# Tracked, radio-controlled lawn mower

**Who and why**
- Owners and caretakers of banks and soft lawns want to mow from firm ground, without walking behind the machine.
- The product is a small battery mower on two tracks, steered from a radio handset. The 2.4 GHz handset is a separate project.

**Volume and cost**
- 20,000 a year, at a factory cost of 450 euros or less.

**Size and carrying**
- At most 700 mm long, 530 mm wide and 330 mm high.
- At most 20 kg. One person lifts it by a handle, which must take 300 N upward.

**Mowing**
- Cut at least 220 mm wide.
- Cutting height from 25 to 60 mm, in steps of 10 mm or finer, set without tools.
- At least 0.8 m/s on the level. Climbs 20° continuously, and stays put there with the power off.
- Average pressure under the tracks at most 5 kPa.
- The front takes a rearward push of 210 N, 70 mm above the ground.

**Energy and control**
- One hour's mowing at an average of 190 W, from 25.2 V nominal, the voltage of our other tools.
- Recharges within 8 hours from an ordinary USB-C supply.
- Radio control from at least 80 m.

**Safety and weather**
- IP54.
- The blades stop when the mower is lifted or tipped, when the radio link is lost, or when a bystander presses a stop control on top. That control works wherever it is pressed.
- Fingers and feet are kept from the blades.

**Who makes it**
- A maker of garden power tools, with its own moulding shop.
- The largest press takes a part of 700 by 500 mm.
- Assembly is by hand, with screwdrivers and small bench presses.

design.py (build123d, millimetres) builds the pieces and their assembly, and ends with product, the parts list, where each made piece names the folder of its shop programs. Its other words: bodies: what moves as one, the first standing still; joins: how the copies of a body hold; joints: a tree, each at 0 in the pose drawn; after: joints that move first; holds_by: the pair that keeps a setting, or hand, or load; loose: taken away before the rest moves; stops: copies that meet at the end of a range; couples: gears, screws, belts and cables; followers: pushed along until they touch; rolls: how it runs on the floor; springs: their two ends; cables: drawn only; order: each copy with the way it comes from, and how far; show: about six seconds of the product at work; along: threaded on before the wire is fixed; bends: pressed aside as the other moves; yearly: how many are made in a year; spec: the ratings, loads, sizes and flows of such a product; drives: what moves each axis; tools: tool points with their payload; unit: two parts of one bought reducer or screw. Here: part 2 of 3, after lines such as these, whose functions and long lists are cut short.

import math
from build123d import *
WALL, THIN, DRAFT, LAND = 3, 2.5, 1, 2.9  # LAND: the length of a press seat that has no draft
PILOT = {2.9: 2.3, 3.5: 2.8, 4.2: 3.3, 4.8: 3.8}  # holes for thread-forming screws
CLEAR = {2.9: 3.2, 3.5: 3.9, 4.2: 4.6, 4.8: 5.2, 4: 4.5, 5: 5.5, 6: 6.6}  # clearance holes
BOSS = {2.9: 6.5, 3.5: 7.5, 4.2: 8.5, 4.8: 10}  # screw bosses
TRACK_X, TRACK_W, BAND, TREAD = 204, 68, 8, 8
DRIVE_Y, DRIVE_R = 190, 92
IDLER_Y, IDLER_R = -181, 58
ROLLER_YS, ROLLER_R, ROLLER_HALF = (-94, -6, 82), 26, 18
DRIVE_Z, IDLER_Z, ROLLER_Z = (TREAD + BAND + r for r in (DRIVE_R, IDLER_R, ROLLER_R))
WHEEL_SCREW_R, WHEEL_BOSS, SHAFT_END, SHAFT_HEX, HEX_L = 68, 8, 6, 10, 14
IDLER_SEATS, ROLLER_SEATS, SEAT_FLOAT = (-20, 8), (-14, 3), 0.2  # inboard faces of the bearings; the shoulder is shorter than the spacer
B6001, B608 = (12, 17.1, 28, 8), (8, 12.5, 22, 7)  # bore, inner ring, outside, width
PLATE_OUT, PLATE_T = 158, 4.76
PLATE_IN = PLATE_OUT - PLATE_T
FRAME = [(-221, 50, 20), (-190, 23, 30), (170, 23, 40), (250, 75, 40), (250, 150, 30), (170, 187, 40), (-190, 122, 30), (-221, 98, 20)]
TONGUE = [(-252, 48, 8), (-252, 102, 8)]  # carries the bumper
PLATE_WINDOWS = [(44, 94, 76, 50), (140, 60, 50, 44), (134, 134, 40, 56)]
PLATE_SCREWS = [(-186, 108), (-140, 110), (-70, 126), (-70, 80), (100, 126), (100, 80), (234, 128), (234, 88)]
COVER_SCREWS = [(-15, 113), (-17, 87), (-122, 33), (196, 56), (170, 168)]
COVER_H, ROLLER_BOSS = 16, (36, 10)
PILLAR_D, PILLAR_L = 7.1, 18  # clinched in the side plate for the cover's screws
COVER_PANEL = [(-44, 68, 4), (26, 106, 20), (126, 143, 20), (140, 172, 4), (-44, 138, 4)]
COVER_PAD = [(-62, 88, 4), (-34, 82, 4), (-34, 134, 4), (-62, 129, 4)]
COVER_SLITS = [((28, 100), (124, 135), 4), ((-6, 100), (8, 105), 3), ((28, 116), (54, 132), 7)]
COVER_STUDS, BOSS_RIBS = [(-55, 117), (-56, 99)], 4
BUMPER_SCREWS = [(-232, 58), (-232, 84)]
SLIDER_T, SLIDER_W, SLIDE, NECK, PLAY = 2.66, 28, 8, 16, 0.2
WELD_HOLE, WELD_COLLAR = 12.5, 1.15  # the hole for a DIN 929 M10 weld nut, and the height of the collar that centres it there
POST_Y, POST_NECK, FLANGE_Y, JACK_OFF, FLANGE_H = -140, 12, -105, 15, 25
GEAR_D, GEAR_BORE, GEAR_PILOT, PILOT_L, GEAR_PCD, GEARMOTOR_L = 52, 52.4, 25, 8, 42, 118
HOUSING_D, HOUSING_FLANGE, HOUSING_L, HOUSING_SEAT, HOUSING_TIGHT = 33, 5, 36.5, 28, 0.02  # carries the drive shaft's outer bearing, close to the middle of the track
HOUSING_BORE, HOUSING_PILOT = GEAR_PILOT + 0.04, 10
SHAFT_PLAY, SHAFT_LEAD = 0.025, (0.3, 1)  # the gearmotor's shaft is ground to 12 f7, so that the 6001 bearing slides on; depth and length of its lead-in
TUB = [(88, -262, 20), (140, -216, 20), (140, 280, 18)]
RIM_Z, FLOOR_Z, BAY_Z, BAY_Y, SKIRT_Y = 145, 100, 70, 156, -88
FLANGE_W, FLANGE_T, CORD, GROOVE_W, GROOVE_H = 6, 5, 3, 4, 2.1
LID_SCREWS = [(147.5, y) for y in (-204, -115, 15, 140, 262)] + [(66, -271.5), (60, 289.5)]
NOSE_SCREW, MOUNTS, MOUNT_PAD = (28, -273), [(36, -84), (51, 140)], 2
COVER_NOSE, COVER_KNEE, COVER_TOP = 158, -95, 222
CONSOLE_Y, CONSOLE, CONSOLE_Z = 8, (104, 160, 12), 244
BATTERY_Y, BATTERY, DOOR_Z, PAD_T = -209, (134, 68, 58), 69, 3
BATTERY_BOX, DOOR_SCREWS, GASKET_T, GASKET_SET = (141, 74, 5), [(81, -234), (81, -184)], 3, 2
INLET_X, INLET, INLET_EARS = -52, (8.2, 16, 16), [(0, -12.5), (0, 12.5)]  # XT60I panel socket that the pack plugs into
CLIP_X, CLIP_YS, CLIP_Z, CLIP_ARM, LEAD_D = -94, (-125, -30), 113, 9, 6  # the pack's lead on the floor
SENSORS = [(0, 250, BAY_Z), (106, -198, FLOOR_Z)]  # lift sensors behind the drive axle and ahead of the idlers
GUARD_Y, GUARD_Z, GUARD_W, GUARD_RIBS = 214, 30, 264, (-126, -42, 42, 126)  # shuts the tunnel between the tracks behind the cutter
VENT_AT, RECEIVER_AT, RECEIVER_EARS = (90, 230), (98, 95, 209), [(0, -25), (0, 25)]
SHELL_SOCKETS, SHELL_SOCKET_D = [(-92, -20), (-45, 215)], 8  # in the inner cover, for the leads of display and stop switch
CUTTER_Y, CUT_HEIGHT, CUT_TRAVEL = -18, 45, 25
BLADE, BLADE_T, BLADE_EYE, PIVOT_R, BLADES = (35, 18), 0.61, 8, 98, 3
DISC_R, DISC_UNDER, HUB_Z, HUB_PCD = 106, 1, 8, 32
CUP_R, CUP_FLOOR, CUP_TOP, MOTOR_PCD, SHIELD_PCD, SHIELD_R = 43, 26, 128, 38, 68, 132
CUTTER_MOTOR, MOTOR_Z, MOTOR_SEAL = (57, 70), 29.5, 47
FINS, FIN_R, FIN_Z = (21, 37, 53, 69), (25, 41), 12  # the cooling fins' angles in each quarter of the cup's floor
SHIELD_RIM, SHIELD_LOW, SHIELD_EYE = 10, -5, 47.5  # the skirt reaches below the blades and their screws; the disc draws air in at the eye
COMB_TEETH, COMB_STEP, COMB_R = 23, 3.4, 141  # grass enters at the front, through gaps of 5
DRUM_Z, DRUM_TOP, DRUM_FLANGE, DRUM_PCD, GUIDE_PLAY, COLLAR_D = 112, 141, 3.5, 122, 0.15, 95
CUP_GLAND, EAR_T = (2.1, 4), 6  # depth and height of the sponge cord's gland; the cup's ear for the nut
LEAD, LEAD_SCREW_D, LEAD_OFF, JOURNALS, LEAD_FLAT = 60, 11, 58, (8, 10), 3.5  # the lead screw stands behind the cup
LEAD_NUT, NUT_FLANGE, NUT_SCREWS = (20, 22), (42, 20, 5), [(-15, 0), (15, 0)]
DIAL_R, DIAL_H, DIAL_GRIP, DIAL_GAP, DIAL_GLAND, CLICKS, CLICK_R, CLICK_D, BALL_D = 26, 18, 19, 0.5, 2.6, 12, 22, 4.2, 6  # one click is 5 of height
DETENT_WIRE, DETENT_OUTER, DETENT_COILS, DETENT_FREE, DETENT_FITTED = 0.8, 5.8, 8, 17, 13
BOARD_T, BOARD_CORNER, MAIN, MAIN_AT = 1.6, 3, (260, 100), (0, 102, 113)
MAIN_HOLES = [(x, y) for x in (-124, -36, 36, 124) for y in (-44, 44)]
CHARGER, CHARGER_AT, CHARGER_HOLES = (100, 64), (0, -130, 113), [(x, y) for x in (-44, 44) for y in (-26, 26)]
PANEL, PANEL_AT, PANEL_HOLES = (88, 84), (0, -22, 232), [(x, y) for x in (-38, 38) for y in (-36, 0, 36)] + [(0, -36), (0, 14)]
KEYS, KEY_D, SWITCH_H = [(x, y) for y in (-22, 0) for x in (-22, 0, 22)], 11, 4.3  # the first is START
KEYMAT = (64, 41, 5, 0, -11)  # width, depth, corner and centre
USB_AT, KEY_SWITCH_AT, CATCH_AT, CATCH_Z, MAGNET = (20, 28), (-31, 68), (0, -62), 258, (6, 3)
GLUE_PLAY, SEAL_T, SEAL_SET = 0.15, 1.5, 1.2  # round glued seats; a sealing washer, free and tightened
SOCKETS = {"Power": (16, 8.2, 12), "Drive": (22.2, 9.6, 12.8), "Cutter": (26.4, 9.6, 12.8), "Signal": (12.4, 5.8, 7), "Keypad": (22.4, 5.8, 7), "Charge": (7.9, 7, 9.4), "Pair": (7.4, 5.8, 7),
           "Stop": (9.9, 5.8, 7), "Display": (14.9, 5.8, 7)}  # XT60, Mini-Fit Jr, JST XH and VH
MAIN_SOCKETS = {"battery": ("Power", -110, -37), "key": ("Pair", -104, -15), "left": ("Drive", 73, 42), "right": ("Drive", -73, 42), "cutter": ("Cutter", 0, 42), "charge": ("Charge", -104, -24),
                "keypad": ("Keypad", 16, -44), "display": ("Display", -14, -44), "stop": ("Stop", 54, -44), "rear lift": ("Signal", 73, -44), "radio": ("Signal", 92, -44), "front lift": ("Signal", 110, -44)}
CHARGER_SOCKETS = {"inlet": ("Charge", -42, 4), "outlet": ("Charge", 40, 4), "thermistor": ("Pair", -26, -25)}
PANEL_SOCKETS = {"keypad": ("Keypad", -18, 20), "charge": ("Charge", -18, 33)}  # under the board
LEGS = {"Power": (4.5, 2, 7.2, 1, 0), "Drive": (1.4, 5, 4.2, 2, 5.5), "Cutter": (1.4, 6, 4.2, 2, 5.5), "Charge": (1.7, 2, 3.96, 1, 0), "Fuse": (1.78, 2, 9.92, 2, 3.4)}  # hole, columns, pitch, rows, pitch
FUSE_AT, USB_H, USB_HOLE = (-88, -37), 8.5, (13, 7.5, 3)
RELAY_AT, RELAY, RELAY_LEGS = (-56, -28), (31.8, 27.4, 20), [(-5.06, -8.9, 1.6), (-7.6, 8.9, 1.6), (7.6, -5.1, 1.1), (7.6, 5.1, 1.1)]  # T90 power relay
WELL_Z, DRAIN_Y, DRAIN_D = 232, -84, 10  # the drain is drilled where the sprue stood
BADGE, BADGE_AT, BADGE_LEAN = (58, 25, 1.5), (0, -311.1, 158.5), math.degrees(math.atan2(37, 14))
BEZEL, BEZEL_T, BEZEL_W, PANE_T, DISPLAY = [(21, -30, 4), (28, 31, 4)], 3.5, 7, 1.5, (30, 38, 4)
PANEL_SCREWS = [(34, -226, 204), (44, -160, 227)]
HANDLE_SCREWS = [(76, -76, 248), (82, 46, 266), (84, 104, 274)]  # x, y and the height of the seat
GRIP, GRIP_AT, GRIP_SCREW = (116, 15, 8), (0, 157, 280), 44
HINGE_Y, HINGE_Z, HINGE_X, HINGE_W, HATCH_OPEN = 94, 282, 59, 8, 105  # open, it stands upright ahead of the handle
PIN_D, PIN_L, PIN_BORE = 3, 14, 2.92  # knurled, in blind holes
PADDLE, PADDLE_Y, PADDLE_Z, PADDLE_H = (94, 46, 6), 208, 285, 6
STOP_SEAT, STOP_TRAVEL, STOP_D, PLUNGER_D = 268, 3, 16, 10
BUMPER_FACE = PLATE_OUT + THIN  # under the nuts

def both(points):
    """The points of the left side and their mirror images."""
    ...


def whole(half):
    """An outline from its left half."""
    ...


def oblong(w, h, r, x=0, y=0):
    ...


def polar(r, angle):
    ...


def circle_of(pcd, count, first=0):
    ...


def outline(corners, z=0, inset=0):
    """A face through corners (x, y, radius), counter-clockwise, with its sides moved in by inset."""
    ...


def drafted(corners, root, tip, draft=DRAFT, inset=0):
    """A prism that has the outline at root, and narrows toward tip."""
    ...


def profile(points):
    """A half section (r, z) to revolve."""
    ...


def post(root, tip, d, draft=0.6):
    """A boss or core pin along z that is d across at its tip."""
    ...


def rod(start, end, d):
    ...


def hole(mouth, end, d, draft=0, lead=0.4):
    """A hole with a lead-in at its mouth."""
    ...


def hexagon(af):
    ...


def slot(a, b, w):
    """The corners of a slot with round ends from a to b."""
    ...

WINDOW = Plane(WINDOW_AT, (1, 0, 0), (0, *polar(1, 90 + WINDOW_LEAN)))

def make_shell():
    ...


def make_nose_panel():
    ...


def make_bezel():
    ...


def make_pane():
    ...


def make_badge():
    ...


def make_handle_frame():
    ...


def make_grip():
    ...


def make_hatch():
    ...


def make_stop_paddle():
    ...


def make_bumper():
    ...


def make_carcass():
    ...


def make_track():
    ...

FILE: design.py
def make_side_cover():
    """The mower's left one; z = 0 lies on the side plate."""
    boss_d, boss_h = ROLLER_BOSS
    rollers = [(y, ROLLER_Z) for y in ROLLER_YS]
    with BuildPart() as p:
        add(drafted(FRAME, 0, COVER_H, 2))
        fillet(p.edges().group_by(Axis.Z)[-1], 1.5)
        add([drafted(COVER_PANEL, COVER_H - 1, COVER_H + 1.5, 25), drafted(COVER_PAD, COVER_H - 1, COVER_H + 6, 10)])
        with Locations(*rollers):
            add(post(COVER_H - 1, COVER_H + boss_h, boss_d - 4, 4))
            with PolarLocations(0, BOSS_RIBS, 180):
                add(drafted(oblong(4, 3, 0, boss_d / 2 - 1.5), COVER_H - 1, COVER_H + boss_h - 2, 2))
        with Locations(*COVER_STUDS):
            add(post(COVER_H + 5, COVER_H + 7.5, 4, 20))
        add([drafted(FRAME, 0, COVER_H - THIN, 2, THIN), drafted(COVER_PANEL, COVER_H - 3, COVER_H + 1.5 - THIN, 25, 1), drafted(COVER_PAD, COVER_H - 3, COVER_H + 6 - THIN, 10, THIN)], mode=Mode.SUBTRACT)
        with Locations(*rollers):
            add([post(COVER_H - 3, COVER_H + boss_h - THIN, boss_d - 9, 4), post(COVER_H + boss_h, COVER_H, 16.6)], mode=Mode.SUBTRACT)
        with Locations(*COVER_SCREWS):
            add(post(COVER_H - 0.5, PILLAR_L - PLATE_T, 9.5))
            add([rod(0, COVER_H + 2, CLEAR[4]), post(COVER_H + 3, COVER_H, 9)], mode=Mode.SUBTRACT)
        add([drafted(slot(a, b, w + 1), COVER_H + 3, COVER_H - 4, 2) for a, b, w in COVER_SLITS], mode=Mode.SUBTRACT)
        add(drafted(slot((IDLER_Y - SLIDE, IDLER_Z), (IDLER_Y + SLIDE, IDLER_Z), 32), COVER_H, COVER_H - 4), mode=Mode.SUBTRACT)
        with Locations((DRIVE_Y, DRIVE_Z)):
            add(post(COVER_H, COVER_H - 4, HOUSING_D + 2.5), mode=Mode.SUBTRACT)
    return p.part


def make_right_side_cover():
    with BuildPart() as p:
        add(make_side_cover().mirror(Plane.XY))
    return p.part


PLATE = [*FRAME[1:-1], (FRAME[-1][0], TONGUE[1][1], 20), *TONGUE[::-1], (FRAME[0][0], TONGUE[0][1], 20)]


def make_side_plate():
    with BuildPart() as p:
        with BuildSketch():
            add(outline(PLATE))
            for y, z, w, h in PLATE_WINDOWS:
                with Locations((y, z)):
                    RectangleRounded(w, h, 8, mode=Mode.SUBTRACT)
            with Locations((IDLER_Y, IDLER_Z)):
                SlotCenterToCenter(2 * SLIDE, NECK + 2 * PLAY, mode=Mode.SUBTRACT)
            for places, d in plate_holes():
                with Locations(*places):
                    Circle(d / 2, mode=Mode.SUBTRACT)
        extrude(amount=PLATE_T)
    return p.part


def motor_screws():
    return [(DRIVE_Y + y, DRIVE_Z + z) for y, z in circle_of(GEAR_PCD, 4, 45)]


def plate_holes():
    return [([(DRIVE_Y, DRIVE_Z)], GEAR_PILOT + 0.2), (motor_screws(), CLEAR[4]), ([(y, ROLLER_Z) for y in ROLLER_YS], B608[0] + 0.2), ([(POST_Y, IDLER_Z)], 6.2),
            (PLATE_SCREWS, CLEAR[4.8]), (COVER_SCREWS, PILLAR_D), (BUMPER_SCREWS, CLEAR[5])]


def make_bearing_housing():
    """z = 0 lies on the side plate; the gearmotor's pilot centres it."""
    r, seat, pilot = HOUSING_D / 2, (B6001[2] - HOUSING_TIGHT) / 2, HOUSING_BORE / 2
    with BuildPart() as p:
        revolve(profile([(pilot, 0), (GEAR_D / 2, 0), (GEAR_D / 2 - 0.2, HOUSING_FLANGE), (r + 0.6, HOUSING_FLANGE), (r, HOUSING_L), (seat + 0.5, HOUSING_L), (seat, HOUSING_L - 0.5), (seat, HOUSING_SEAT),
                         (pilot + 0.5, HOUSING_SEAT), (pilot, HOUSING_PILOT)]), Axis.Z)
        with PolarLocations(GEAR_PCD / 2, 4, 45):
            add(post(HOUSING_FLANGE, 0, CLEAR[4], 3), mode=Mode.SUBTRACT)
    return p.part


def make_slider():
    """The axle's hole is at the origin, and the face that lies on the side plate at z = 0."""
    back, t = FLANGE_Y - IDLER_Y, SLIDER_T
    section = [(-SLIDER_W / 2, 0, 0), (-SLIDER_W / 2, -t, 0), (back - t, -t, t), (back - t, -FLANGE_H, 0), (back, -FLANGE_H, 0), (back, 0, 2 * t)]
    with BuildPart() as p:
        extrude(Plane.YZ * outline(section), SLIDER_W / 2, both=True)
        fillet(p.edges().group_by(Axis.Y)[0].filter_by(Axis.Z) + p.edges().group_by(Axis.Z)[0].filter_by(Axis.Y), 4)
        add(rod(1, -4, WELD_HOLE), mode=Mode.SUBTRACT)
        with BuildSketch():
            with Locations((0, POST_Y - IDLER_Y)):
                SlotCenterToCenter(2 * SLIDE - 2 * PLAY, POST_NECK + 2 * PLAY, rotation=90)
        extrude(amount=-t, mode=Mode.SUBTRACT)
        with Locations(Plane((0, back, -JACK_OFF), z_dir=(0, 1, 0))):
            add(rod(1, -4, CLEAR[6]), mode=Mode.SUBTRACT)
    return p.part


POST_BODY, POST_END, POST_STUD, POST_STEP = 17, -23, 14, -SLIDER_T - PLAY
POST_SIDE = [(POST_BODY / 2 - 0.5, POST_END), (POST_BODY / 2, POST_END + 0.5), (POST_BODY / 2, POST_STEP), (POST_NECK / 2, POST_STEP), (POST_NECK / 2, -0.3), (POST_NECK / 2 - 0.3, 0), (3, 0), (3, POST_STUD - 0.6), (2.4, POST_STUD)]


def make_jack_post():
    """Guides the slider, and is the jack screw's nut; z = 0 bears on the side plate."""
    r = POST_BODY / 2
    with BuildPart() as p:
        revolve(profile([(0, POST_END), *POST_SIDE, (0, POST_STUD)]), Axis.Z)
        with Locations(Plane((0, 0, -JACK_OFF), z_dir=(0, 1, 0))):
            add(rod(-r, r, 6), mode=Mode.SUBTRACT)
    return p.part


PLATE_FACE = PLATE_OUT - TRACK_X  # in a wheel's own z
SLEEVES = {  # bore, and the outside as (diameter, to z) from z0
    "Standoff": (B608[0] + 0.1, PLATE_FACE, [(16, ROLLER_SEATS[0] - 4), (12, ROLLER_SEATS[0])]),
    "Roller spacer": (B608[0] + 0.2, ROLLER_SEATS[0] + B608[3], [(12, ROLLER_SEATS[1])]),
    "Idler bush": (B6001[0] + 0.1, PLATE_FACE - PLATE_T + 0.4, [(NECK, PLATE_FACE), (28, PLATE_FACE + 4), (16.5, IDLER_SEATS[0])]),  # its neck is shorter than the plate is thick, so that the axle's nut clamps the plate
    "Idler spacer": (B6001[0] + 0.2, IDLER_SEATS[0] + B6001[3], [(15.5, IDLER_SEATS[1])])}


def sleeve_side(name):
    """The outside (r, z) of a sleeve, chamfered at both ends."""
    _, z, steps = SLEEVES[name]
    side = []
    for d, end in steps:
        side, z = [*side, (d / 2, z), (d / 2, end)], end
    (r0, z0), (r1, z1) = side[0], side[-1]
    return [(r0 - 0.3, z0), (r0, z0 + 0.3), *side[1:-1], (r1, z1 - 0.3), (r1 - 0.3, z1)]


def sleeve(name):
    side, r = sleeve_side(name), SLEEVES[name][0] / 2
    with BuildPart() as p:
        revolve(profile([(r, side[0][1]), *side, (r, side[-1][1])]), Axis.Z)
    return p.part


def make_standoff():
    return sleeve("Standoff")


def make_roller_spacer():
    return sleeve("Roller spacer")


def make_idler_bush():
    return sleeve("Idler bush")


def make_idler_spacer():
    return sleeve("Idler spacer")


PINS = {  # head (diameter, height), socket (across flats, depth), shank (diameter, length), thread (diameter, pitch, tip); z = 0 under the head
    "Roller axle": ((12, 6), (5, 3.5), (B608[0] - 0.01, 55), (8, 1.25, 73)),
    "Idler axle": ((17, 6), (6, 3.5), (B6001[0] - 0.01, 63), (10, 1.5, 82)),
    "Blade screw": ((9.5, 3), (3, 1.8), (6, DISC_UNDER), (4, 0.7, 8))}


def pin(name):
    (head, high), (af, deep), (d, long), (m, pitch, tip) = PINS[name]
    with BuildPart() as p:
        revolve(profile([(0, high), (head / 2 - 0.5, high), (head / 2, high - 0.5), (head / 2, 0), (d / 2, 0), (d / 2, -long), (m / 2, -long), (m / 2, 0.7 * pitch - tip), (m / 2 - 0.7 * pitch, -tip), (0, -tip)]), Axis.Z)
        extrude(outline(hexagon(af), high), -deep, mode=Mode.SUBTRACT)
    return p.part


def make_roller_axle():
    return pin("Roller axle")


def make_idler_axle():
    return pin("Idler axle")


# ---- tub and inner cover
BATTERY_Z = DOOR_Z + PAD_T - 0.8
BATTERY_TOP = BATTERY_Z + BATTERY[2] + PAD_T - 0.8
INLET_AT, INLET_DROP = (INLET_X, BATTERY_Y, BATTERY_TOP + 12), 11.5  # the socket's flange, and how far its mouth lies below
CLIPS = [(CLIP_X + CLIP_ARM, y, CLIP_Z) for y in CLIP_YS]


def ears(places, r):
    """Lugs from the flange out to r beyond each screw."""
    return [oblong(r + 9, 2 * r, 2, x - math.copysign(4.5 - r / 2, x), y) if abs(x) > TUB[1][0] else oblong(2 * r, r + 11, 2, x, y - math.copysign(5.5 - r / 2, y)) for x, y in both(places)]


def sideways(places):
    """Planes at places (y, z) on both sides, whose z points outboard from the mower's middle."""
    return [Plane((0, y, z), z_dir=(s, 0, 0)) for s in (1, -1) for y, z in places]


def make_tub():
    plan, box, inner = whole(TUB), oblong(*BATTERY_BOX, 0, BATTERY_Y), TUB[1][0] - 4
    deck = FLOOR_Z + WALL
    belly = whole([(200, -300, 0), (200, SKIRT_Y, 0), (inner, SKIRT_Y, 0), (inner, BAY_Y, 6)])
    with BuildPart() as p:
        add([drafted(plan, RIM_Z, BAY_Z), drafted(plan, RIM_Z, RIM_Z - FLANGE_T, inset=-FLANGE_W)])
        add([drafted(ear, RIM_Z, RIM_Z - 4) for ear in ears([*LID_SCREWS, NOSE_SCREW], 5.4)])
        with Locations(*both(LID_SCREWS)):
            add(post(RIM_Z, RIM_Z - 16, BOSS[4.2]))
        add(drafted(belly, BAY_Z - 1, FLOOR_Z, 0.6), mode=Mode.SUBTRACT)
        add(drafted(plan, RIM_Z, BAY_Z + WALL, inset=WALL) - drafted(oblong(400, 600, 0, 0, BAY_Y + WALL - 300), BAY_Z, deck), mode=Mode.SUBTRACT)
        edge = CORD / 2 + GROOVE_W / 2
        add(drafted(plan, RIM_Z, RIM_Z - GROOVE_H, inset=-edge) - drafted(plan, RIM_Z - GROOVE_H, RIM_Z, inset=GROOVE_W - edge), mode=Mode.SUBTRACT)
        # battery bay, open to below
        add([drafted(box, FLOOR_Z + 1, BATTERY_TOP + WALL, 0.6, -2.8), drafted(box, FLOOR_Z + 1, DOOR_Z + GASKET_SET, 0.6, -WALL)])
        with Locations(*both(DOOR_SCREWS)):
            add(post(FLOOR_Z + 1, DOOR_Z, BOSS[4.2]))
            add([hole(DOOR_Z, DOOR_Z + 14, PILOT[4.2]), post(deck, DOOR_Z + 16.5, 4)], mode=Mode.SUBTRACT)
        add([drafted(box, DOOR_Z, BATTERY_TOP, 0.6), drafted(oblong(INLET[0] + 1, INLET[1] + 1, 1, *INLET_AT[:2]), BATTERY_TOP - 1, BATTERY_TOP + 4)], mode=Mode.SUBTRACT)
        with Locations(*(Vector(INLET_AT) + at for at in INLET_EARS), *CLIPS):
            add(post(-10.5, 0, BOSS[2.9]))
            add(hole(0, -8.5, PILOT[2.9]), mode=Mode.SUBTRACT)
        guides = both([(BATTERY[0] / 2 + 2.4, s * 30, 4.2, 3) for s in (1, -1)] + [(40, s * (BATTERY[1] / 2 + 2.2), 3, 3.8) for s in (1, -1)])
        add([drafted(oblong(w, h, 0, x, BATTERY_Y + y), BATTERY_TOP + 0.5, BATTERY_Z + 1.5, 0.55) for x, y, w, h in guides])
        # floor ribs, and gussets behind the skirts
        add([drafted(oblong(w, h, 0, x, y), deck - 1, deck + 6, 0.6) for x, y, w, h in both([(124, -28, 2.2, 360), (70, -110, 2.2, 122)]) + [(0, -110, 248, 2.2), (0, 76, 248, 2.2), (0, 126, 248, 2.2)]])
        for x, y in both([(inner + 1, SKIRT_Y + 5), (inner + 1, 112)]):
            add(Solid.make_loft([outline(oblong(2 * w, t, 0, x - math.copysign(w, x), y), z).outer_wire() for w, t, z in ((9, 2.4, FLOOR_Z + 1), (1.2, 1.8, BAY_Z + 1))], ruled=True))
        # rear guard
        add(drafted(oblong(GUARD_W, 3.2, 0, 0, GUARD_Y), BAY_Z + 1, GUARD_Z, 0.6))
        for x in GUARD_RIBS:
            add(Solid.make_loft([outline(oblong(t, w, 0, x, GUARD_Y - w / 2), z).outer_wire() for w, t, z in ((32, 2.6, BAY_Z + 1), (2, 1.8, GUARD_Z + 1))], ruled=True))
        # the cutter's opening, which is the cup's lower guide, with the gland for its seal
        with Locations((0, CUTTER_Y)):
            add(post(deck - 1, DRUM_Z, COLLAR_D))
            add([post(DRUM_Z, FLOOR_Z + WALL / 2, 2 * (CUP_R + GUIDE_PLAY)), rod(FLOOR_Z - 1, deck, 2 * (CUP_R + GUIDE_PLAY)), hole(DRUM_Z, DRUM_Z - CUP_GLAND[1], 2 * (CUP_R + CUP_GLAND[0]), 0.6)], mode=Mode.SUBTRACT)
            with PolarLocations(DRUM_PCD / 2, 4, 45):
                add(post(deck - 1, DRUM_Z, BOSS[4.2]))
                add(hole(DRUM_Z, FLOOR_Z + 1.8, PILOT[4.2]), mode=Mode.SUBTRACT)
        for at, holes in ((MAIN_AT, MAIN_HOLES), (CHARGER_AT, CHARGER_HOLES)):
            with Locations(*((at[0] + x, at[1] + y) for x, y in holes)):
                add(post(deck - 1, at[2], BOSS[2.9]))
                add(hole(at[2], deck, PILOT[2.9]), mode=Mode.SUBTRACT)
        # the side plates' bosses and the gearmotors' collars
        with Locations(*sideways(PLATE_SCREWS)):
            add(post(inner + 2, PLATE_IN, BOSS[4.8]))
            add(hole(PLATE_IN, PLATE_IN - 13, PILOT[4.8]), mode=Mode.SUBTRACT)
        with Locations(*sideways([(DRIVE_Y, DRIVE_Z)])):
            add(post(inner + 1.5, PLATE_IN, GEAR_D + 7.6))
            add([post(PLATE_IN, inner - 2, GEAR_BORE), hole(PLATE_IN, PLATE_IN - 4, GEAR_D + 3.2)], mode=Mode.SUBTRACT)
        with Locations(*both(LID_SCREWS)):
            add(hole(RIM_Z, RIM_Z - 14, PILOT[4.2]), mode=Mode.SUBTRACT)
        with Locations(*both([NOSE_SCREW])):
            add(rod(RIM_Z, RIM_Z - 5, CLEAR[4.2]), mode=Mode.SUBTRACT)
        with Locations(*SENSORS):
            add(rod(-1, 4, 12.3), mode=Mode.SUBTRACT)
    return p.part


def dome(depth):
    """The inner cover's outer form, so much further in."""
    lean = (COVER_TOP - COVER_NOSE) / (COVER_KNEE - TUB[0][1])
    roof = Plane((0, COVER_KNEE, COVER_TOP), z_dir=(0, -lean, 1)).offset(-depth)
    body = drafted(whole(TUB), RIM_Z - depth, COVER_TOP - depth, 2, depth).split(roof, Keep.BOTTOM)
    return body.fillet(7 - depth, [e for e in body.edges() if e.center().Z > COVER_TOP - depth - 0.01 or abs(roof.to_local_coords(e.center()).Z) < 0.01])


def on_panel(x, y):
    return PANEL_AT[0] + x, PANEL_AT[1] + y


VENT_D, KEEPER_Z = 14, CATCH_Z - 0.83 * 2.9  # the hatch's magnet holds on a screw's head
DIAL_AT = (0, CUTTER_Y + LEAD_OFF, CONSOLE_Z + DIAL_GAP)
BALL_SINK = math.sqrt(BALL_D ** 2 - CLICK_D ** 2) / 2  # from the ball's centre to the rim of a click, and to the end of its spring
BALL_AT = (DIAL_AT[0] + CLICK_R, DIAL_AT[1], DIAL_AT[2] - BALL_SINK)
SPRING_Z = BALL_AT[2] - BALL_SINK - DETENT_FITTED


def make_inner_cover():
    console, ceiling = oblong(*CONSOLE, 0, CONSOLE_Y), CONSOLE_Z - WALL
    with BuildPart() as p:
        add([dome(0), drafted(whole(TUB), RIM_Z, RIM_Z + WALL, inset=-FLANGE_W), drafted(console, COVER_TOP - 1, CONSOLE_Z, 2)])
        add([drafted(ear, RIM_Z, RIM_Z + WALL) for ear in ears(LID_SCREWS, 5)])
        add([dome(THIN), drafted(console, COVER_TOP - 4, ceiling, 2, THIN)], mode=Mode.SUBTRACT)
        add([drafted(oblong(2 * TUB[1][0] - 18, 2, 0, 0, y), COVER_TOP - 2, COVER_TOP - 10, 0.6) for y in (185, 246)])
        add(drafted(oblong(2 * TUB[1][0], 2.4, 0, 0, MOUNTS[1][1]), COVER_TOP - 1, COVER_TOP - 28, 0.6) & dome(THIN / 2))  # carries the handle's pull to the walls
        with Locations(*both(MOUNTS)):
            add([post(COVER_TOP - 1, WELL_Z - WALL, BOSS[4.8]), post(COVER_TOP - 1, WELL_Z - 20, BOSS[4.8])])
            add(hole(WELL_Z - WALL, WELL_Z - 18, PILOT[4.8]), mode=Mode.SUBTRACT)
        with Locations(PANEL_AT[:2]):  # a frame for the keymat
            add(drafted(oblong(*KEYMAT), ceiling + 1, ceiling - 3, inset=-2) - drafted(oblong(*KEYMAT), ceiling - 3, ceiling + 1))
        with Locations(*(on_panel(*at) for at in PANEL_HOLES)):
            add(post(ceiling + 1, PANEL_AT[2] + BOARD_T, BOSS[2.9]))
            add(hole(PANEL_AT[2] + BOARD_T, ceiling + 1.2, PILOT[2.9]), mode=Mode.SUBTRACT)
        with Locations(*((RECEIVER_AT[0] + x, RECEIVER_AT[1] + y) for x, y in RECEIVER_EARS)):
            add(post(COVER_TOP - 1, RECEIVER_AT[2], BOSS[2.9]))
            add(hole(RECEIVER_AT[2], COVER_TOP - THIN, PILOT[2.9]), mode=Mode.SUBTRACT)
        with Locations(CATCH_AT):
            add(post(CONSOLE_Z - 1, KEEPER_Z, BOSS[2.9]))
            add(hole(KEEPER_Z, CONSOLE_Z + 1, PILOT[2.9]), mode=Mode.SUBTRACT)
        with Locations(*(on_panel(*at) for at in KEYS)):
            add(post(ceiling - 1, CONSOLE_Z + 1, KEY_D + 0.6), mode=Mode.SUBTRACT)
        add([drafted(oblong(*USB_HOLE, *on_panel(*USB_AT)), ceiling - 1, CONSOLE_Z + 1), Pos(KEY_SWITCH_AT) * rod(ceiling - 1, CONSOLE_Z + 1, 19.3)], mode=Mode.SUBTRACT)
        with Locations(DIAL_AT[:2]):  # the lead screw's upper bearing with its gland, and the dial's pointer
            add([post(ceiling + 1, ceiling - 5, JOURNALS[1] + 7.5), drafted(oblong(6, 1.6, 0, DIAL_R + 4), CONSOLE_Z - 1, CONSOLE_Z + 3, 3)])
            add([hole(ceiling - 5, CONSOLE_Z - DIAL_GLAND, JOURNALS[1] + 0.2, lead=2.5), hole(CONSOLE_Z, CONSOLE_Z - DIAL_GLAND, JOURNALS[1] + 3.3)], mode=Mode.SUBTRACT)
        with Locations(BALL_AT[:2]):
            add(post(ceiling + 1, SPRING_Z - 2, BALL_D + 4))
            add(hole(CONSOLE_Z, SPRING_Z, BALL_D + 0.35, 0.55, 0.2), mode=Mode.SUBTRACT)
        add([Pos(at) * rod(COVER_TOP + 1, COVER_TOP - 4, d) for at, d in [(VENT_AT, VENT_D), *((at, SHELL_SOCKET_D + 0.3) for at in SHELL_SOCKETS)]], mode=Mode.SUBTRACT)
        with Locations(*both(LID_SCREWS)):
            add(rod(RIM_Z, RIM_Z + WALL, CLEAR[4.2]), mode=Mode.SUBTRACT)
    return p.part


DOOR = (2 * DOOR_SCREWS[0][0] + 15, BATTERY_BOX[1] + 16, 8)


def make_battery_door():
    with BuildPart() as p:
        add(drafted(oblong(*DOOR), WALL, -WALL, 2))
        add(drafted(oblong(*DOOR), WALL, 0, 2, 2.2), mode=Mode.SUBTRACT)
        add([drafted(oblong(DOOR[0] - 10, 2.4, 0, 0, y), 1 - WALL, -WALL - 16, 0.8) for y in (-36, -16, 0, 16, 36)])  # from screw to screw, against the push of pads and gasket
        with Locations(*((x, y - BATTERY_Y) for x, y in both(DOOR_SCREWS))):
            add(rod(1, -4, CLEAR[4.2]), mode=Mode.SUBTRACT)
    return p.part


GASKET_OUT, GASKET_IN = (BATTERY_BOX[0] + 12, BATTERY_BOX[1] + 11.4, 6), (BATTERY[0] + 0.4, BATTERY[1] + 0.4, 1)
PAD, PAD_WINDOW = (BATTERY[0] - 0.2, BATTERY[1] - 0.2, 2), (BATTERY[0] - 14, BATTERY[1] - 22, 3)


def make_door_gasket():
    with BuildPart() as p:
        with BuildSketch():
            RectangleRounded(*GASKET_OUT)
            RectangleRounded(*GASKET_IN, mode=Mode.SUBTRACT)
        extrude(amount=GASKET_T)
    return p.part


def make_battery_pad():
    with BuildPart() as p:
        with BuildSketch():
            RectangleRounded(*PAD)
            RectangleRounded(*PAD_WINDOW, mode=Mode.SUBTRACT)
        extrude(amount=PAD_T)
    return p.part


KEY_ROOM = CONSOLE_Z - WALL - PANEL_AT[2] - BOARD_T


def make_keymat():
    """z = 0 stands on the panel board."""
    plan, rim = oblong(*KEYMAT), KEY_ROOM + 1  # the rim seals on the console
    with BuildPart() as p:
        add(drafted(plan, 0, rim))
        add([drafted(plan, 0, KEY_ROOM - 1.2, inset=2.5), drafted(plan, rim, KEY_ROOM, 10, 2.5)], mode=Mode.SUBTRACT)
        with Locations(*KEYS):
            add([post(KEY_ROOM, KEY_ROOM + 5, KEY_D - 0.2, 1), post(KEY_ROOM, SWITCH_H + 0.3, 4, 3)])
    return p.part


def make_port_cap():
    w, h, r = USB_HOLE
    with BuildPart() as p:
        add([drafted(oblong(w + 10, h + 5, 4, 2), 0, 1.6, 5), drafted(oblong(w + 0.9, h + 0.9, r), 0, -1.8, 3)])
    return p.part


def board(size, holes, parts, legs=()):
    with BuildPart() as p:
        with BuildSketch():
            RectangleRounded(*size, BOARD_CORNER)
            with Locations(*holes):
                Circle(CLEAR[2.9] / 2, mode=Mode.SUBTRACT)
            for (d, columns, pitch, rows, apart), at in ((LEGS[kind], at) for kind, *at in parts if kind in LEGS):
                with Locations(tuple(at)), GridLocations(pitch, apart, columns, rows):
                    Circle(d / 2, mode=Mode.SUBTRACT)
            for x, y, d in legs:
                with Locations((x, y)):
                    Circle(d / 2, mode=Mode.SUBTRACT)
        extrude(amount=BOARD_T)
    return p.part

def make_main_board():
    return board(MAIN, MAIN_HOLES, [*MAIN_SOCKETS.values(), ("Fuse", *FUSE_AT)], [(RELAY_AT[0] + x, RELAY_AT[1] + y, d) for x, y, d in RELAY_LEGS])


def make_charger_board():
    return board(CHARGER, CHARGER_HOLES, CHARGER_SOCKETS.values())


def make_panel_board():
    return board(PANEL, PANEL_HOLES, PANEL_SOCKETS.values())


# ---- cutter and height adjuster
CUP_LIP, CUP_BEAD, MOTOR_GLAND, SHIELD_TAP = CUP_FLOOR - 3.5, 1, 1.55, 11
NUT_TOP, EAR_UNDER = CUP_TOP + NUT_FLANGE[2], Plane((0, LEAD_OFF, CUP_TOP - EAR_T), z_dir=(0, -0.02, 1))
FOOT_Z = CUT_HEIGHT - CUT_TRAVEL + NUT_TOP - LEAD_NUT[1]  # the nut lands on the drum's foot bearing at the lowest cut


def cup_casting():
    """Metal and finned, so that it takes the motor's heat out into the disc's draught."""
    groove = MOTOR_SEAL / 2 + 1
    ear = Solid.extrude(outline(whole([(NUT_FLANGE[0] / 2 + 1, 30, 0), (NUT_FLANGE[0] / 2, LEAD_OFF + 13, 8)]), CUP_TOP), (0, 0, -EAR_T - 0.5))
    with BuildPart() as p:
        revolve(profile([(11.4, MOTOR_Z), (11, CUP_LIP), (13.2, CUP_LIP), (13.4, CUP_FLOOR), (CUP_R - 1, CUP_FLOOR), (CUP_R, CUP_FLOOR + 2), (CUP_R, CUP_TOP - 4), (CUP_R + CUP_BEAD, CUP_TOP - 3), (CUP_R + CUP_BEAD, CUP_TOP),
                         (CUP_R - 2, CUP_TOP), (CUP_R - 3.7, MOTOR_Z + 1.2), (CUP_R - 4.9, MOTOR_Z)]), Axis.Z)
        revolve(profile([(groove - 1.5, MOTOR_Z), (groove - 1.3, MOTOR_Z - MOTOR_GLAND), (groove + 1.3, MOTOR_Z - MOTOR_GLAND), (groove + 1.5, MOTOR_Z)]), Axis.Z, mode=Mode.SUBTRACT)  # outside the motor's screws
        add(ear.split(EAR_UNDER) - rod(0, CUP_TOP, 2 * CUP_R - 1))
        with Locations((0, LEAD_OFF)):
            add(post(CUP_TOP, CUP_TOP - EAR_T - 1, LEAD_NUT[0] + 0.2, 3), mode=Mode.SUBTRACT)
        for angle in FINS:
            with PolarLocations(0, 4, angle):
                add(drafted(oblong(FIN_R[1] - FIN_R[0], 3, 0, sum(FIN_R) / 2), CUP_FLOOR + 0.5, FIN_Z, 3))
        with PolarLocations(SHIELD_PCD / 2, 4):
            add([post(MOTOR_Z - 1, CUP_FLOOR + SHIELD_TAP + 3.5, 7, 3), drafted(oblong(6, 3, 0, 4.5), MOTOR_Z - 1, CUP_FLOOR + 11, 3)])
        with PolarLocations(MOTOR_PCD / 2, 4, 45):
            add(rod(CUP_FLOOR - 1, MOTOR_Z + 1, CLEAR[4]), mode=Mode.SUBTRACT)
    return p.part


def make_motor_cup():
    casting = cup_casting()
    with BuildPart() as p:
        add(casting)
        with PolarLocations(SHIELD_PCD / 2, 4):  # M4
            add(rod(CUP_FLOOR, CUP_FLOOR + SHIELD_TAP - 1.5, 4), mode=Mode.SUBTRACT)
        with Locations(*((x, LEAD_OFF + y) for x, y in NUT_SCREWS)):
            add(rod(CUP_TOP, CUP_TOP - EAR_T - 1, 4), mode=Mode.SUBTRACT)
    return p.part


def make_drum():
    """The cup's upper guide and the lead screw's foot bearing; it shuts the seal's gland, and a ring centres it on the tub's collar."""
    bore, edge, deck, ring = CUP_R + GUIDE_PLAY, DRUM_PCD / 2 + 5, DRUM_Z + DRUM_FLANGE, COLLAR_D / 2 + 0.1
    with BuildPart() as p:
        revolve(profile([(bore + 0.3, DRUM_Z), (ring, DRUM_Z), (ring + 0.3, DRUM_Z - 2.5), (ring + 2, DRUM_Z - 2.5), (ring + 2.1, DRUM_Z), (edge, DRUM_Z), (edge - 0.1, deck), (bore + 3.7, deck), (bore + 3.2, DRUM_TOP),
                         (bore + 0.8, DRUM_TOP), (bore, DRUM_TOP - 1), (bore, DRUM_TOP - 1 - LAND)]), Axis.Z)
        for angle in (0, 30, 60):
            with PolarLocations(0, 4, angle):
                add(Solid.make_loft([outline(oblong(w, t, 0, bore + 2 + w / 2), z).outer_wire() for w, t, z in ((19 if angle else 9, 2.4, deck - 0.5), (1.8, 1.8, FOOT_Z - 1))], ruled=True))
        with Locations((0, LEAD_OFF)):
            add(post(deck - 1, FOOT_Z, JOURNALS[0] + 6))
            add(hole(FOOT_Z, DRUM_Z - 1, JOURNALS[0] + 0.5, 0.55), mode=Mode.SUBTRACT)
        with PolarLocations(DRUM_PCD / 2, 4, 45):
            add(rod(DRUM_Z, DRUM_Z + 4, CLEAR[4.2]), mode=Mode.SUBTRACT)
    return p.part


def make_dial():
    """Sets the cutting height from under the hatch: a tick for each 5, a long one for each 10."""
    grip = [(*polar(DIAL_GRIP - 2.5 * (k % 2), 360 * k / 20), 3) for k in range(20)]
    r = JOURNALS[1] / 2 + 0.03
    with BuildPart() as p:
        add([post(0, WALL, 2 * DIAL_R - 0.1), drafted(grip, WALL - 1, DIAL_H)])
        add(post(0, DIAL_H - THIN, 2 * DIAL_GRIP - 9.5, 1), mode=Mode.SUBTRACT)
        add(post(DIAL_H - 1, 0, JOURNALS[1] + 5.4))
        add([post(0, DIAL_H - THIN, 2 * r, 0.55) & drafted(oblong(20, 20, 0, LEAD_FLAT + 0.2 - 10), 0, DIAL_H - THIN, 0.55), rod(DIAL_H - 3, DIAL_H, CLEAR[4])], mode=Mode.SUBTRACT)
        with PolarLocations(CLICK_R, CLICKS):
            add(rod(0, 1.3, CLICK_D), mode=Mode.SUBTRACT)
        for k in range(1 - CLICKS // 2, CLICKS // 2):
            long = 6 if k % 2 else 3.5
            add(Rot(0, 0, 360 * k / CLICKS) * drafted(oblong(long, 1.2, 0, DIAL_R - 0.6 - long / 2), WALL, WALL - 0.4, 15), mode=Mode.SUBTRACT)
    return p.part


def make_detent_spring():
    with BuildPart() as p:
        add(rod(0, DETENT_FITTED, DETENT_OUTER))
        Hole(DETENT_OUTER / 2 - DETENT_WIRE)
    return p.part


def make_blade_shield():
    """A closed skirt round the blades, with a fine comb at the front."""
    r, top, low, eye, stop = SHIELD_R, CUP_FLOOR, CUP_FLOOR - WALL, SHIELD_EYE, FLOOR_Z - CUT_HEIGHT - CUT_TRAVEL
    mouth = (COMB_TEETH + 1) * COMB_STEP - 1.4
    sector = lambda points, angle, first: Rot(0, 0, first) * Solid.revolve(profile(points), angle, Axis.Z)
    fin = lambda *rows: Solid.make_loft([outline(oblong(b - a, t, 0, (a + b) / 2), z).outer_wire() for a, b, t, z in rows], ruled=True)
    with BuildPart() as p:
        revolve(profile([(eye, low), (eye + 0.15, low - 4), (eye + 2.3, low - 4), (eye + 2.5, low), (r - 30, low), (r - 3.8, SHIELD_RIM), (r, SHIELD_RIM), (r - 0.04, SHIELD_RIM + 1.8), (r - 29.3, top), (eye + 0.1, top)]), Axis.Z)
        add(sector([(r - 3.4, SHIELD_RIM), (r - 3.1, SHIELD_LOW), (r - 0.4, SHIELD_LOW), (r - 0.1, SHIELD_RIM)], 360 - mouth, mouth / 2 - 90))
        add(sector([(r - 3, SHIELD_RIM), (COMB_R + 0.3, SHIELD_RIM), (COMB_R + 0.2, SHIELD_RIM + LAND), (r - 3, SHIELD_RIM + LAND)], mouth + 4, -92 - mouth / 2))
        with PolarLocations(0, COMB_TEETH, -90 - (COMB_TEETH - 1) * COMB_STEP / 2, (COMB_TEETH - 1) * COMB_STEP, endpoint=True):  # each tooth's front edge is a ramp
            add(fin((r - 3.4, COMB_R, 3.2, SHIELD_RIM), (r - 3.1, r + 2, 2.8, SHIELD_LOW)))
            add(fin((r - 6, COMB_R - 1, 2.2, SHIELD_RIM + 2), (r - 18, r - 15.5, 1.9, SHIELD_RIM + 9)))
        with PolarLocations(0, 4):  # tabs under the cup; their blocks centre it, and meet the tub at the highest cut
            add([drafted([(28, -6, 2), (eye + 1, -13, 0), (eye + 1, 13, 0), (28, 6, 2)], low, top), drafted(oblong(2.8, 16, 0, CUP_R + 1.6), top - 1, stop)])
        with PolarLocations(SHIELD_PCD / 2, 4):
            add(rod(low - 1, top + 1, CLEAR[4]), mode=Mode.SUBTRACT)
    return p.part


HUB_D, HUB_FLANGE, HUB_BOSS, HUB_TOP, HUB_PILOT, HUB_END, CUTTER_SHAFT, SET_Z = 42, 6, 20, 24, 13.95, 5, 8, 19
DISC_BORE = 14
HUB_SIDE = [(HUB_PILOT / 2 - 0.4, HUB_END), (HUB_PILOT / 2, HUB_END + 0.4), (HUB_PILOT / 2, HUB_Z), (HUB_D / 2, HUB_Z), (HUB_D / 2, HUB_Z + HUB_FLANGE - 0.4), (HUB_D / 2 - 0.4, HUB_Z + HUB_FLANGE),
            (HUB_BOSS / 2, HUB_Z + HUB_FLANGE), (HUB_BOSS / 2, HUB_TOP - 0.4), (HUB_BOSS / 2 - 0.4, HUB_TOP)]


def make_cutter_hub():
    bore = CUTTER_SHAFT / 2 + 0.01
    with BuildPart() as p:
        revolve(profile([(bore, HUB_END), *HUB_SIDE, (bore, HUB_TOP)]), Axis.Z)
        with PolarLocations(HUB_PCD / 2, 3, 60):
            add(rod(HUB_Z, HUB_TOP, 4), mode=Mode.SUBTRACT)
        with Locations(Plane.YZ.shift_origin((0, 0, SET_Z))):
            add(rod(0, HUB_BOSS, 4), mode=Mode.SUBTRACT)
    return p.part


def make_cutter_disc():
    low, high, bore = DISC_UNDER, HUB_Z - WALL, DISC_BORE / 2
    with BuildPart() as p:
        revolve(profile([(bore, high), (28, high), (DISC_R - 20, low), (DISC_R, low), (DISC_R - 0.2, low + 7), (DISC_R - 2.2, low + 7), (DISC_R - 2.4, low + WALL), (DISC_R - 20, low + WALL), (28, HUB_Z), (bore, HUB_Z)]), Axis.Z)
        with PolarLocations(0, 2 * BLADES):
            add(Solid.make_loft([outline(oblong(DISC_R - 1.5 - r, t, 0, (DISC_R - 1.5 + r) / 2), z).outer_wire() for r, t, z in ((DISC_R - 22, 2.2, low + 1.5), (34, 2, low + 6.5))], ruled=True))
        with PolarLocations(PIVOT_R, BLADES):
            add(post(low + 1, low + 9.5, 10))
            add(rod(low, low + 10, 5), mode=Mode.SUBTRACT)
        with PolarLocations(HUB_PCD / 2, 3, 60):
            add(rod(low, HUB_Z + 1, CLEAR[4]), mode=Mode.SUBTRACT)
    return p.part


BEVEL, BLADE_HOLE, BLADE_CORNER = 20, 6.2, 1


def make_blade():
    half, back = BLADE[1] / 2, BLADE_T / math.tan(math.radians(BEVEL))
    with BuildPart() as p:
        extrude(Plane.YZ.offset(-BLADE_EYE) * outline([(-half, 0, 0), (half, 0, 0), (half - back, BLADE_T, 0), (back - half, BLADE_T, 0)]), BLADE[0])
        extrude(outline(oblong(*BLADE, BLADE_CORNER, BLADE[0] / 2 - BLADE_EYE)), BLADE_T, mode=Mode.INTERSECT)
        Hole(BLADE_HOLE / 2)
    return p.part


def make_blade_screw():
    return pin("Blade screw")


# ---- bought parts, to their catalogue sizes
def turned(points, socket=None):
    with BuildPart() as p:
        revolve(profile(points), Axis.Z)
        if socket:
            extrude(outline(hexagon(socket[0]), socket[1]), -socket[2], mode=Mode.SUBTRACT)
    return p.part


def make_tapping(d, length):
    return turned([(0, -length), (0.1 * d, -length), (d / 2, 0.8 * d - length), (d / 2, 0), (0.95 * d, 0), (0.95 * d, 0.48 * d), (0.62 * d, 0.83 * d), (0, 0.83 * d)], (0.55 * d, 0.83 * d, 0.4 * d))


def make_button_screw(d, length):
    head = {4: 7.6, 6: 10.5}[d] / 2
    return turned([(0, -length), (0.39 * d, -length), (d / 2, 0.12 * d - length), (d / 2, 0), (head, 0), (0.9 * head, 0.22 * d), (0.45 * d, 0.55 * d), (0, 0.55 * d)], (0.63 * d, 0.55 * d, 0.35 * d))


def make_round(d, high):
    return turned([(0, 0), (d / 2, 0), (d / 2, high), (0, high)])


def make_ring(bore, outside, high):
    return turned([(bore / 2, 0), (outside / 2, 0), (outside / 2, high), (bore / 2, high)])


def make_outer_ring(bearing):
    _, inner, outside, wide = bearing
    with BuildPart() as p:
        revolve(profile([(inner / 2 + 0.05, 0), (outside / 2, 0), (outside / 2, wide), (inner / 2 + 0.05, wide)]), Axis.Z)
        chamfer(p.edges().filter_by(GeomType.CIRCLE).group_by(SortBy.RADIUS)[-1], 0.3)
    return p.part


def make_nut(d, af, high, collar=0):
    with BuildPart() as p:
        extrude(outline(hexagon(af)), high)
        if collar:
            add(post(high, collar, 0.8 * af, 20))
        Hole(d / 2)
    return p.part


def make_weld_nut():
    with BuildPart() as p:
        add(make_nut(10, 17, 8))
        add(rod(0, -WELD_COLLAR, WELD_HOLE - 0.1))
        add(rod(0, -WELD_COLLAR, 10), mode=Mode.SUBTRACT)
    return p.part


def make_hex_bolt(d, af, high, length):
    with BuildPart() as p:
        extrude(outline(hexagon(af)), high)
        add(rod(0, -length, d))
    return p.part


def make_o_ring(bore, cord):
    with BuildPart() as p:
        Torus((bore + cord) / 2, cord / 2)
    return p.part


def make_lid_seal():
    path = outline(whole(TUB), inset=-CORD / 2).outer_wire()
    with BuildPart() as p:
        with BuildSketch(Plane(path @ 0, z_dir=path % 0)):
            Circle(CORD / 2)
        sweep(path=path)
    return p.part


SHAFT_L = TRACK_X + SHAFT_END - PLATE_IN


def make_gearmotor():
    """Planetary gear, brushless motor and brake in a row; z = 0 is the face that bears on the side plate, and the lead leaves the tail along the axis."""
    r, end = GEAR_D / 2, -GEARMOTOR_L
    with BuildPart() as p:
        revolve(profile([(6.05, PILOT_L), (GEAR_PILOT / 2 - 0.5, PILOT_L), (GEAR_PILOT / 2, PILOT_L - 0.5), (GEAR_PILOT / 2, 0), (r, 0), (r, -52), (r - 2, -53), (r - 2, -55), (r - 1, -55), (r - 1, end + 21), (r - 4, end + 20), (r - 4, end + 1), (r - 5, end), (0, end), (0, -20), (6.05, -20)]), Axis.Z)
        with PolarLocations(GEAR_PCD / 2, 4, 45):
            add(rod(0, -10, 4), mode=Mode.SUBTRACT)
    return p.part


def make_drive_shaft():
    r, end, (deep, long) = (B6001[0] - SHAFT_PLAY) / 2, SHAFT_L - HEX_L - 0.5, SHAFT_LEAD
    with BuildPart() as p:
        revolve(profile([(0, -19.9), (r, -19.9), (r, end - long), (r - deep, end), (0, end)]), Axis.Z)
        extrude(outline(hexagon(SHAFT_HEX), SHAFT_L), end - long - SHAFT_L)
        add(rod(SHAFT_L, SHAFT_L - 15, 6), mode=Mode.SUBTRACT)
    return p.part


def make_cutter_motor():
    r, top = CUTTER_MOTOR[0] / 2, MOTOR_Z + CUTTER_MOTOR[1]
    with BuildPart() as p:
        revolve(profile([(5.05, MOTOR_Z - 2), (11, MOTOR_Z - 2), (11, MOTOR_Z), (r, MOTOR_Z), (r, MOTOR_Z + 10), (r - 0.6, MOTOR_Z + 10), (r - 0.6, top - 12), (r, top - 12), (r, top - 2), (r - 2, top), (0, top), (0, MOTOR_Z + 20), (5.05, MOTOR_Z + 20)]), Axis.Z)
        with PolarLocations(MOTOR_PCD / 2, 4, 45):
            add(rod(MOTOR_Z, MOTOR_Z + 9, 4), mode=Mode.SUBTRACT)
    return p.part


def make_cutter_shaft():
    with BuildPart() as p:
        add([rod(HUB_TOP, MOTOR_Z + 19.9, 10), rod(HUB_END + 0.5, HUB_TOP, CUTTER_SHAFT)])
        extrude(outline(oblong(2, 8, 0, CUTTER_SHAFT / 2 + 0.5), HUB_END), HUB_TOP - HUB_END - 1, mode=Mode.SUBTRACT)
        add(rod(HUB_END, HUB_END + 11, 4), mode=Mode.SUBTRACT)
    return p.part


LEAD_TOP, CLIP_GROOVE = DIAL_AT[2] + DIAL_H - THIN, (5, 0.7)


def make_lead_screw():
    """Its thread runs from the foot's shoulder to the upper journal."""
    low, high, r, (groove, t), end = JOURNALS[0] / 2, JOURNALS[1] / 2, LEAD_SCREW_D / 2, CLIP_GROOVE, CUT_HEIGHT + CUT_TRAVEL + NUT_TOP + 5
    with BuildPart() as p:
        revolve(profile([(0, DRUM_Z - 3), (low - 0.5, DRUM_Z - 3), (low, DRUM_Z - 2.5), (low, DRUM_Z - 0.15 - t), (groove / 2, DRUM_Z - 0.15 - t), (groove / 2, DRUM_Z - 0.1), (low, DRUM_Z - 0.1), (low, FOOT_Z), (r, FOOT_Z), (r, end),
                         (high, end + 0.5), (high, LEAD_TOP - 1), (high - 1, LEAD_TOP), (0, LEAD_TOP)]), Axis.Z)
        extrude(outline(oblong(4, 12, 0, LEAD_FLAT + 2), LEAD_TOP), DIAL_AT[2] - 0.3 - LEAD_TOP, mode=Mode.SUBTRACT)
        add(rod(LEAD_TOP, LEAD_TOP - 11, 4), mode=Mode.SUBTRACT)
    return p.part


def make_e_clip():
    with BuildPart() as p:
        add(rod(0, CLIP_GROOVE[1], 11))
        Hole(CLIP_GROOVE[0] / 2)
        extrude(outline(oblong(6, 4.1, 0, 3)), CLIP_GROOVE[1], mode=Mode.SUBTRACT)
    return p.part


def make_lead_nut():
    w, h, t = NUT_FLANGE
    with BuildPart() as p:
        extrude(outline(oblong(w, h + 1, 8)), t)
        add(rod(0, t - LEAD_NUT[1], LEAD_NUT[0]))
        Hole(LEAD_SCREW_D / 2 + 0.05)
        with Locations(*NUT_SCREWS):
            Hole(CLEAR[4] / 2)
    return p.part


def make_ball():
    with BuildPart() as p:
        Sphere(BALL_D / 2)
    return p.part


def make_battery():
    """21 cells 18650, seven in series, between their holders; the protection board lies at one end."""
    w, d, h = BATTERY
    with BuildPart() as p:
        with Locations((0, 0, h / 2)):
            with Locations((0, d / 2 - 4), (0, 4 - d / 2)):
                Box(w, 8, h)
            with Locations((1.5 - w / 2, 0)):
                Box(3, d, h)
            with Locations((0, 0, h / 2 - 0.5), (0, 0, 0.5 - h / 2)):
                Box(w, d, 1)
            with Locations(*((1.5 + 18.6 * (k - 3), 0, 18.6 * row) for k in range(7) for row in (-1, 0, 1))):
                Cylinder(9, 65, rotation=(90, 0, 0))
        add(drafted(oblong(INLET[0] - 2, INLET[1] - 2, 1, INLET_X), h, h + 10, 2))  # XT60
        add(drafted(oblong(70, 16, 1), 0, -1))  # the strap that pulls it out of its socket
    return p.part


def make_battery_socket():
    w, d, h = INLET
    with BuildPart() as p:
        extrude(outline(oblong(w, d, 0.5), -INLET_DROP), h)
        extrude(outline(oblong(16, 34, 5)), 2)
        extrude(outline(oblong(w - 1.6, d - 1.6, 1), -INLET_DROP), 8.5, mode=Mode.SUBTRACT)
        with Locations(*INLET_EARS):
            Hole(CLEAR[2.9] / 2)
    return p.part


def make_cable_clip():
    r = LEAD_D / 2 + 1.2
    with BuildPart() as p:
        extrude(outline(oblong(CLIP_ARM + 4, 9, 1, 2 - CLIP_ARM / 2)), 2)
        with Locations(Plane.XZ.shift_origin((-CLIP_ARM, 0, r - 0.2))):
            Cylinder(r, 9)
            Hole(LEAD_D / 2)
        Hole(CLEAR[2.9] / 2)
    return p.part


def make_block(w, d, h, r=0.5):
    with BuildPart() as p:
        extrude(outline(oblong(w, d, r)), h)
    return p.part


def make_receiver():
    with BuildPart() as p:
        extrude(outline(oblong(24, 40, 2), -2), 10)
        extrude(outline(oblong(10, 58, 4)), -2)
        with Locations(*RECEIVER_EARS):
            Hole(CLEAR[2.9] / 2)
    return p.part


def make_socket(kind):
    w, d, h = SOCKETS[kind]
    with BuildPart() as p:
        extrude(outline(oblong(w, d, 0.5)), h)
        extrude(plug_plan(kind, 0, h), 2 - h, mode=Mode.SUBTRACT)
    return p.part


def plug_plan(kind, play, z):
    """One corner is cut off as the key."""
    w, d = (v / 2 - 0.8 - play for v in SOCKETS[kind][:2])
    return outline([(w, -d, 0), (w, d - 1.5, 0), (w - 1.5, d, 0), (-w, d, 0), (-w, -d, 0)], z)


def make_plug(kind):
    w, d, h = SOCKETS[kind]
    with BuildPart() as p:
        extrude(plug_plan(kind, -0.02, 2), h - 2)
        extrude(outline(oblong(w, d, 0.5), h), 4)
    return p.part


def make_usb_socket():
    with BuildPart() as p:
        extrude(outline(oblong(9, 3.2, 1.5)), USB_H)
        extrude(outline(oblong(8.4, 2.6, 1.2), USB_H), -6.2, mode=Mode.SUBTRACT)  # USB-C receptacle
        extrude(outline(oblong(6.7, 0.7, 0)), USB_H - 1.5)
    return p.part


def make_tact_switch():
    with BuildPart() as p:
        extrude(outline(oblong(6, 6, 0.3)), SWITCH_H - 0.8)
        add(rod(1, SWITCH_H, 3.5))
    return p.part


def make_stop_switch():
    r = STOP_D / 2
    return turned([(0, -24), (r - 0.8, -24), (r - 0.8, -12), (r, -12), (r, 0), (r + 3, 0), (r + 3, 2), (r + 1, 4), (PLUNGER_D / 2 + 0.05, 4), (PLUNGER_D / 2 + 0.05, -2 - STOP_TRAVEL), (0, -2 - STOP_TRAVEL)])


def make_stop_plunger():
    r, top = PLUNGER_D / 2, PADDLE_Z - STOP_SEAT
    return turned([(0, -2), (r, -2), (r, top - 1), (r - 2.5, top), (0, top)])


def make_key_switch():
    with BuildPart() as p:
        revolve(profile([(0, -30), (8.5, -30), (8.5, -12), (9.5, -12), (9.5, SEAL_SET), (13, SEAL_SET), (12, 3), (0, 3)]), Axis.Z)
        extrude(Plane.XZ * outline([(3, 2, 0), (3, 6, 0), (9, 8, 2), (9, 22, 5), (-9, 22, 5), (-9, 8, 2), (-3, 6, 0), (-3, 2, 0)]), 1.5, both=True)
    return p.part


def make_lift_sensor():
    return turned([(0, -4), (9, -4), (10, -SEAL_SET), (6, -SEAL_SET), (6, 26), (3, 30), (0, 30)])


def make_breather():
    r = VENT_D / 2
    return turned([(0, 2.5), (r + 1.5, 2.5), (r + 2.5, 0), (r, 0), (r, -THIN), (r + 0.8, -THIN), (r - 1, -THIN - 3), (0, -THIN - 3)])


def make_shell_socket():
    """Goes in from below with its pigtail; z = 0 is the inner cover's top."""
    r, seat = SHELL_SOCKET_D / 2, -THIN - SEAL_SET
    return turned([(0, -15), (r, -15), (r + 0.5, seat - 2.5), (r + 2.5, seat - 2.5), (r + 2.5, seat), (r, seat), (r, 3), (r - 0.5, 3), (r - 0.5, 9), (0, 9)])


def make_shell_plug():
    r = SHELL_SOCKET_D / 2
    with BuildPart() as p:
        revolve(profile([(r - 0.52, 3.5), (r + 1, 3.5), (r + 1, 18), (r, 19), (0, 19), (0, 9), (r - 0.52, 9)]), Axis.Z)
        with Locations(Plane.XZ.shift_origin((0, 0, 14))):
            add(rod(0, 20, 8))
    return p.part


# ---- places
def outboard(side, x, y, z):
    """A place at x on the left (1) or right (-1), whose z points outboard."""
    return Location((side * x, y, z), (0, 90 * side, 0))


def on_sides(x, places, flip=False):
    return [outboard(s, x, y, z) * Rot(180 * flip, 0, 0) for s in SIDES for y, z in places]


def upright(places, z=None):
    return [Pos(*p[:2], p[2] if z is None else z) for p in places]


def inverted(places, z=None):
    return [at * Rot(180, 0, 0) for at in upright(places, z)]


def sockets(kind):
    top = [Pos(at) * Pos(x, y, BOARD_T) for at, table in ((MAIN_AT, MAIN_SOCKETS), (CHARGER_AT, CHARGER_SOCKETS)) for k, x, y in table.values() if k == kind]
    return top + [Pos(PANEL_AT) * Pos(x, y) * Rot(0, 180, 0) for k, x, y in PANEL_SOCKETS.values() if k == kind]


def each(places, piece):
    return [at * piece for at in places]


SIDES, DRIVE, IDLER, ROLLERS = (1, -1), [(DRIVE_Y, DRIVE_Z)], [(IDLER_Y, IDLER_Z)], [(y, ROLLER_Z) for y in ROLLER_YS]
JACK_X, JACK_L, SLIDER_IN = PLATE_IN - JACK_OFF, 55, PLATE_IN - SLIDER_T
CUTTER, DRUM = Pos(0, CUTTER_Y, CUT_HEIGHT), Pos(0, CUTTER_Y)
PIVOTS = [CUTTER * Rot(0, 0, 360 * k / BLADES) * Pos(PIVOT_R, 0) for k in range(BLADES)]
PANEL_TOP = Pos(PANEL_AT) * Pos(0, 0, BOARD_T)
NUT_SEAT = CUTTER * Pos(0, LEAD_OFF, CUP_TOP)
SHELL_JACKS = [Location((*at, COVER_TOP), (0, 0, turn)) for at, turn in zip(SHELL_SOCKETS, (0, 180))]

if __name__ == "__main__":
    screw_29, screw_42, screw_48, screw_m4 = make_tapping(2.9, 9.5), make_tapping(4.2, 16), make_tapping(4.8, 16), make_button_screw(4, 10)
    nut_m6, washer_m6 = make_nut(6, 10, 5.2, 7), make_ring(6.4, 12, 1.6)
    assembly = Compound(children=[
        Pos() * make_tub(),  # Tub-1
        Pos() * make_shell(),  # Shell-1
        Pos() * make_nose_panel(),  # Nose panel-1
        WINDOW.location * make_bezel(),  # Bezel-1
        WINDOW.location * make_pane(),  # Pane-1
        WINDOW.offset(-DISPLAY[2]).location * make_block(*DISPLAY),  # Display-1
        Location(BADGE_AT, (BADGE_LEAN, 0, 0)) * make_badge(),  # Badge-1
        Pos() * make_handle_frame(),  # Handle frame-1
        Pos(GRIP_AT) * make_grip(),  # Grip-1
        Pos() * make_hatch(),  # Hatch-1
        Pos(0, PADDLE_Y, PADDLE_Z) * make_stop_paddle(),  # Stop paddle-1
        Pos() * make_bumper(),  # Bumper-1
        *each(on_sides(HINGE_X, [(HINGE_Y, HINGE_Z)]), make_round(PIN_D, PIN_L)),  # Hinge pin
        Pos(*CATCH_AT, CATCH_Z) * make_round(*MAGNET),  # Magnet-1
        Pos(*CATCH_AT, KEEPER_Z) * screw_29,  # Catch screw-1
        Pos(0, PADDLE_Y, STOP_SEAT) * make_stop_switch(),  # Stop switch-1
        Pos(0, PADDLE_Y, STOP_SEAT) * make_stop_plunger(),  # Stop plunger-1
        Pos(0, PADDLE_Y, STOP_SEAT - WALL - 3) * make_nut(STOP_D, 19, 3),  # Stop switch nut-1
        *each(upright([(x, y, z + WALL) for x, y, z in both(HANDLE_SCREWS)]), screw_42),  # Frame screw
        *each(inverted([(x, y, z - WALL) for x, y, z in both(PANEL_SCREWS)]), make_tapping(3.5, 13)),  # Panel screw
        *each(inverted(both([(GRIP_SCREW, GRIP_AT[1])]), GRIP_AT[2] - 2), screw_29),  # Grip screw
        *each(upright(both(MOUNTS), WELL_Z + MOUNT_PAD), make_tapping(4.8, 19)),  # Mount screw
        *each(inverted(both([NOSE_SCREW]), RIM_Z - 4), screw_42),  # Nose screw
        *each(on_sides(PLATE_IN, BUMPER_SCREWS, True), make_hex_bolt(5, 8, 3.5, 16)),  # Bumper screw
        *each(on_sides(BUMPER_FACE, BUMPER_SCREWS), make_nut(5, 8, 4.7)),  # Bumper nut
        # track units
        *each([Plane.YZ.offset(s * TRACK_X).location for s in SIDES], make_track()),  # Track
        *each([Plane.YZ.offset(s * TRACK_X).location for s in SIDES], make_carcass()),  # Carcass
        *each([Plane.YZ.offset(x).location for x in (PLATE_IN, -PLATE_OUT)], make_side_plate()),  # Side plate
        Plane.YZ.offset(PLATE_OUT).location * make_side_cover(),  # Side cover-1
        Plane.YZ.offset(-PLATE_OUT).location * make_right_side_cover(),  # Right side cover-1
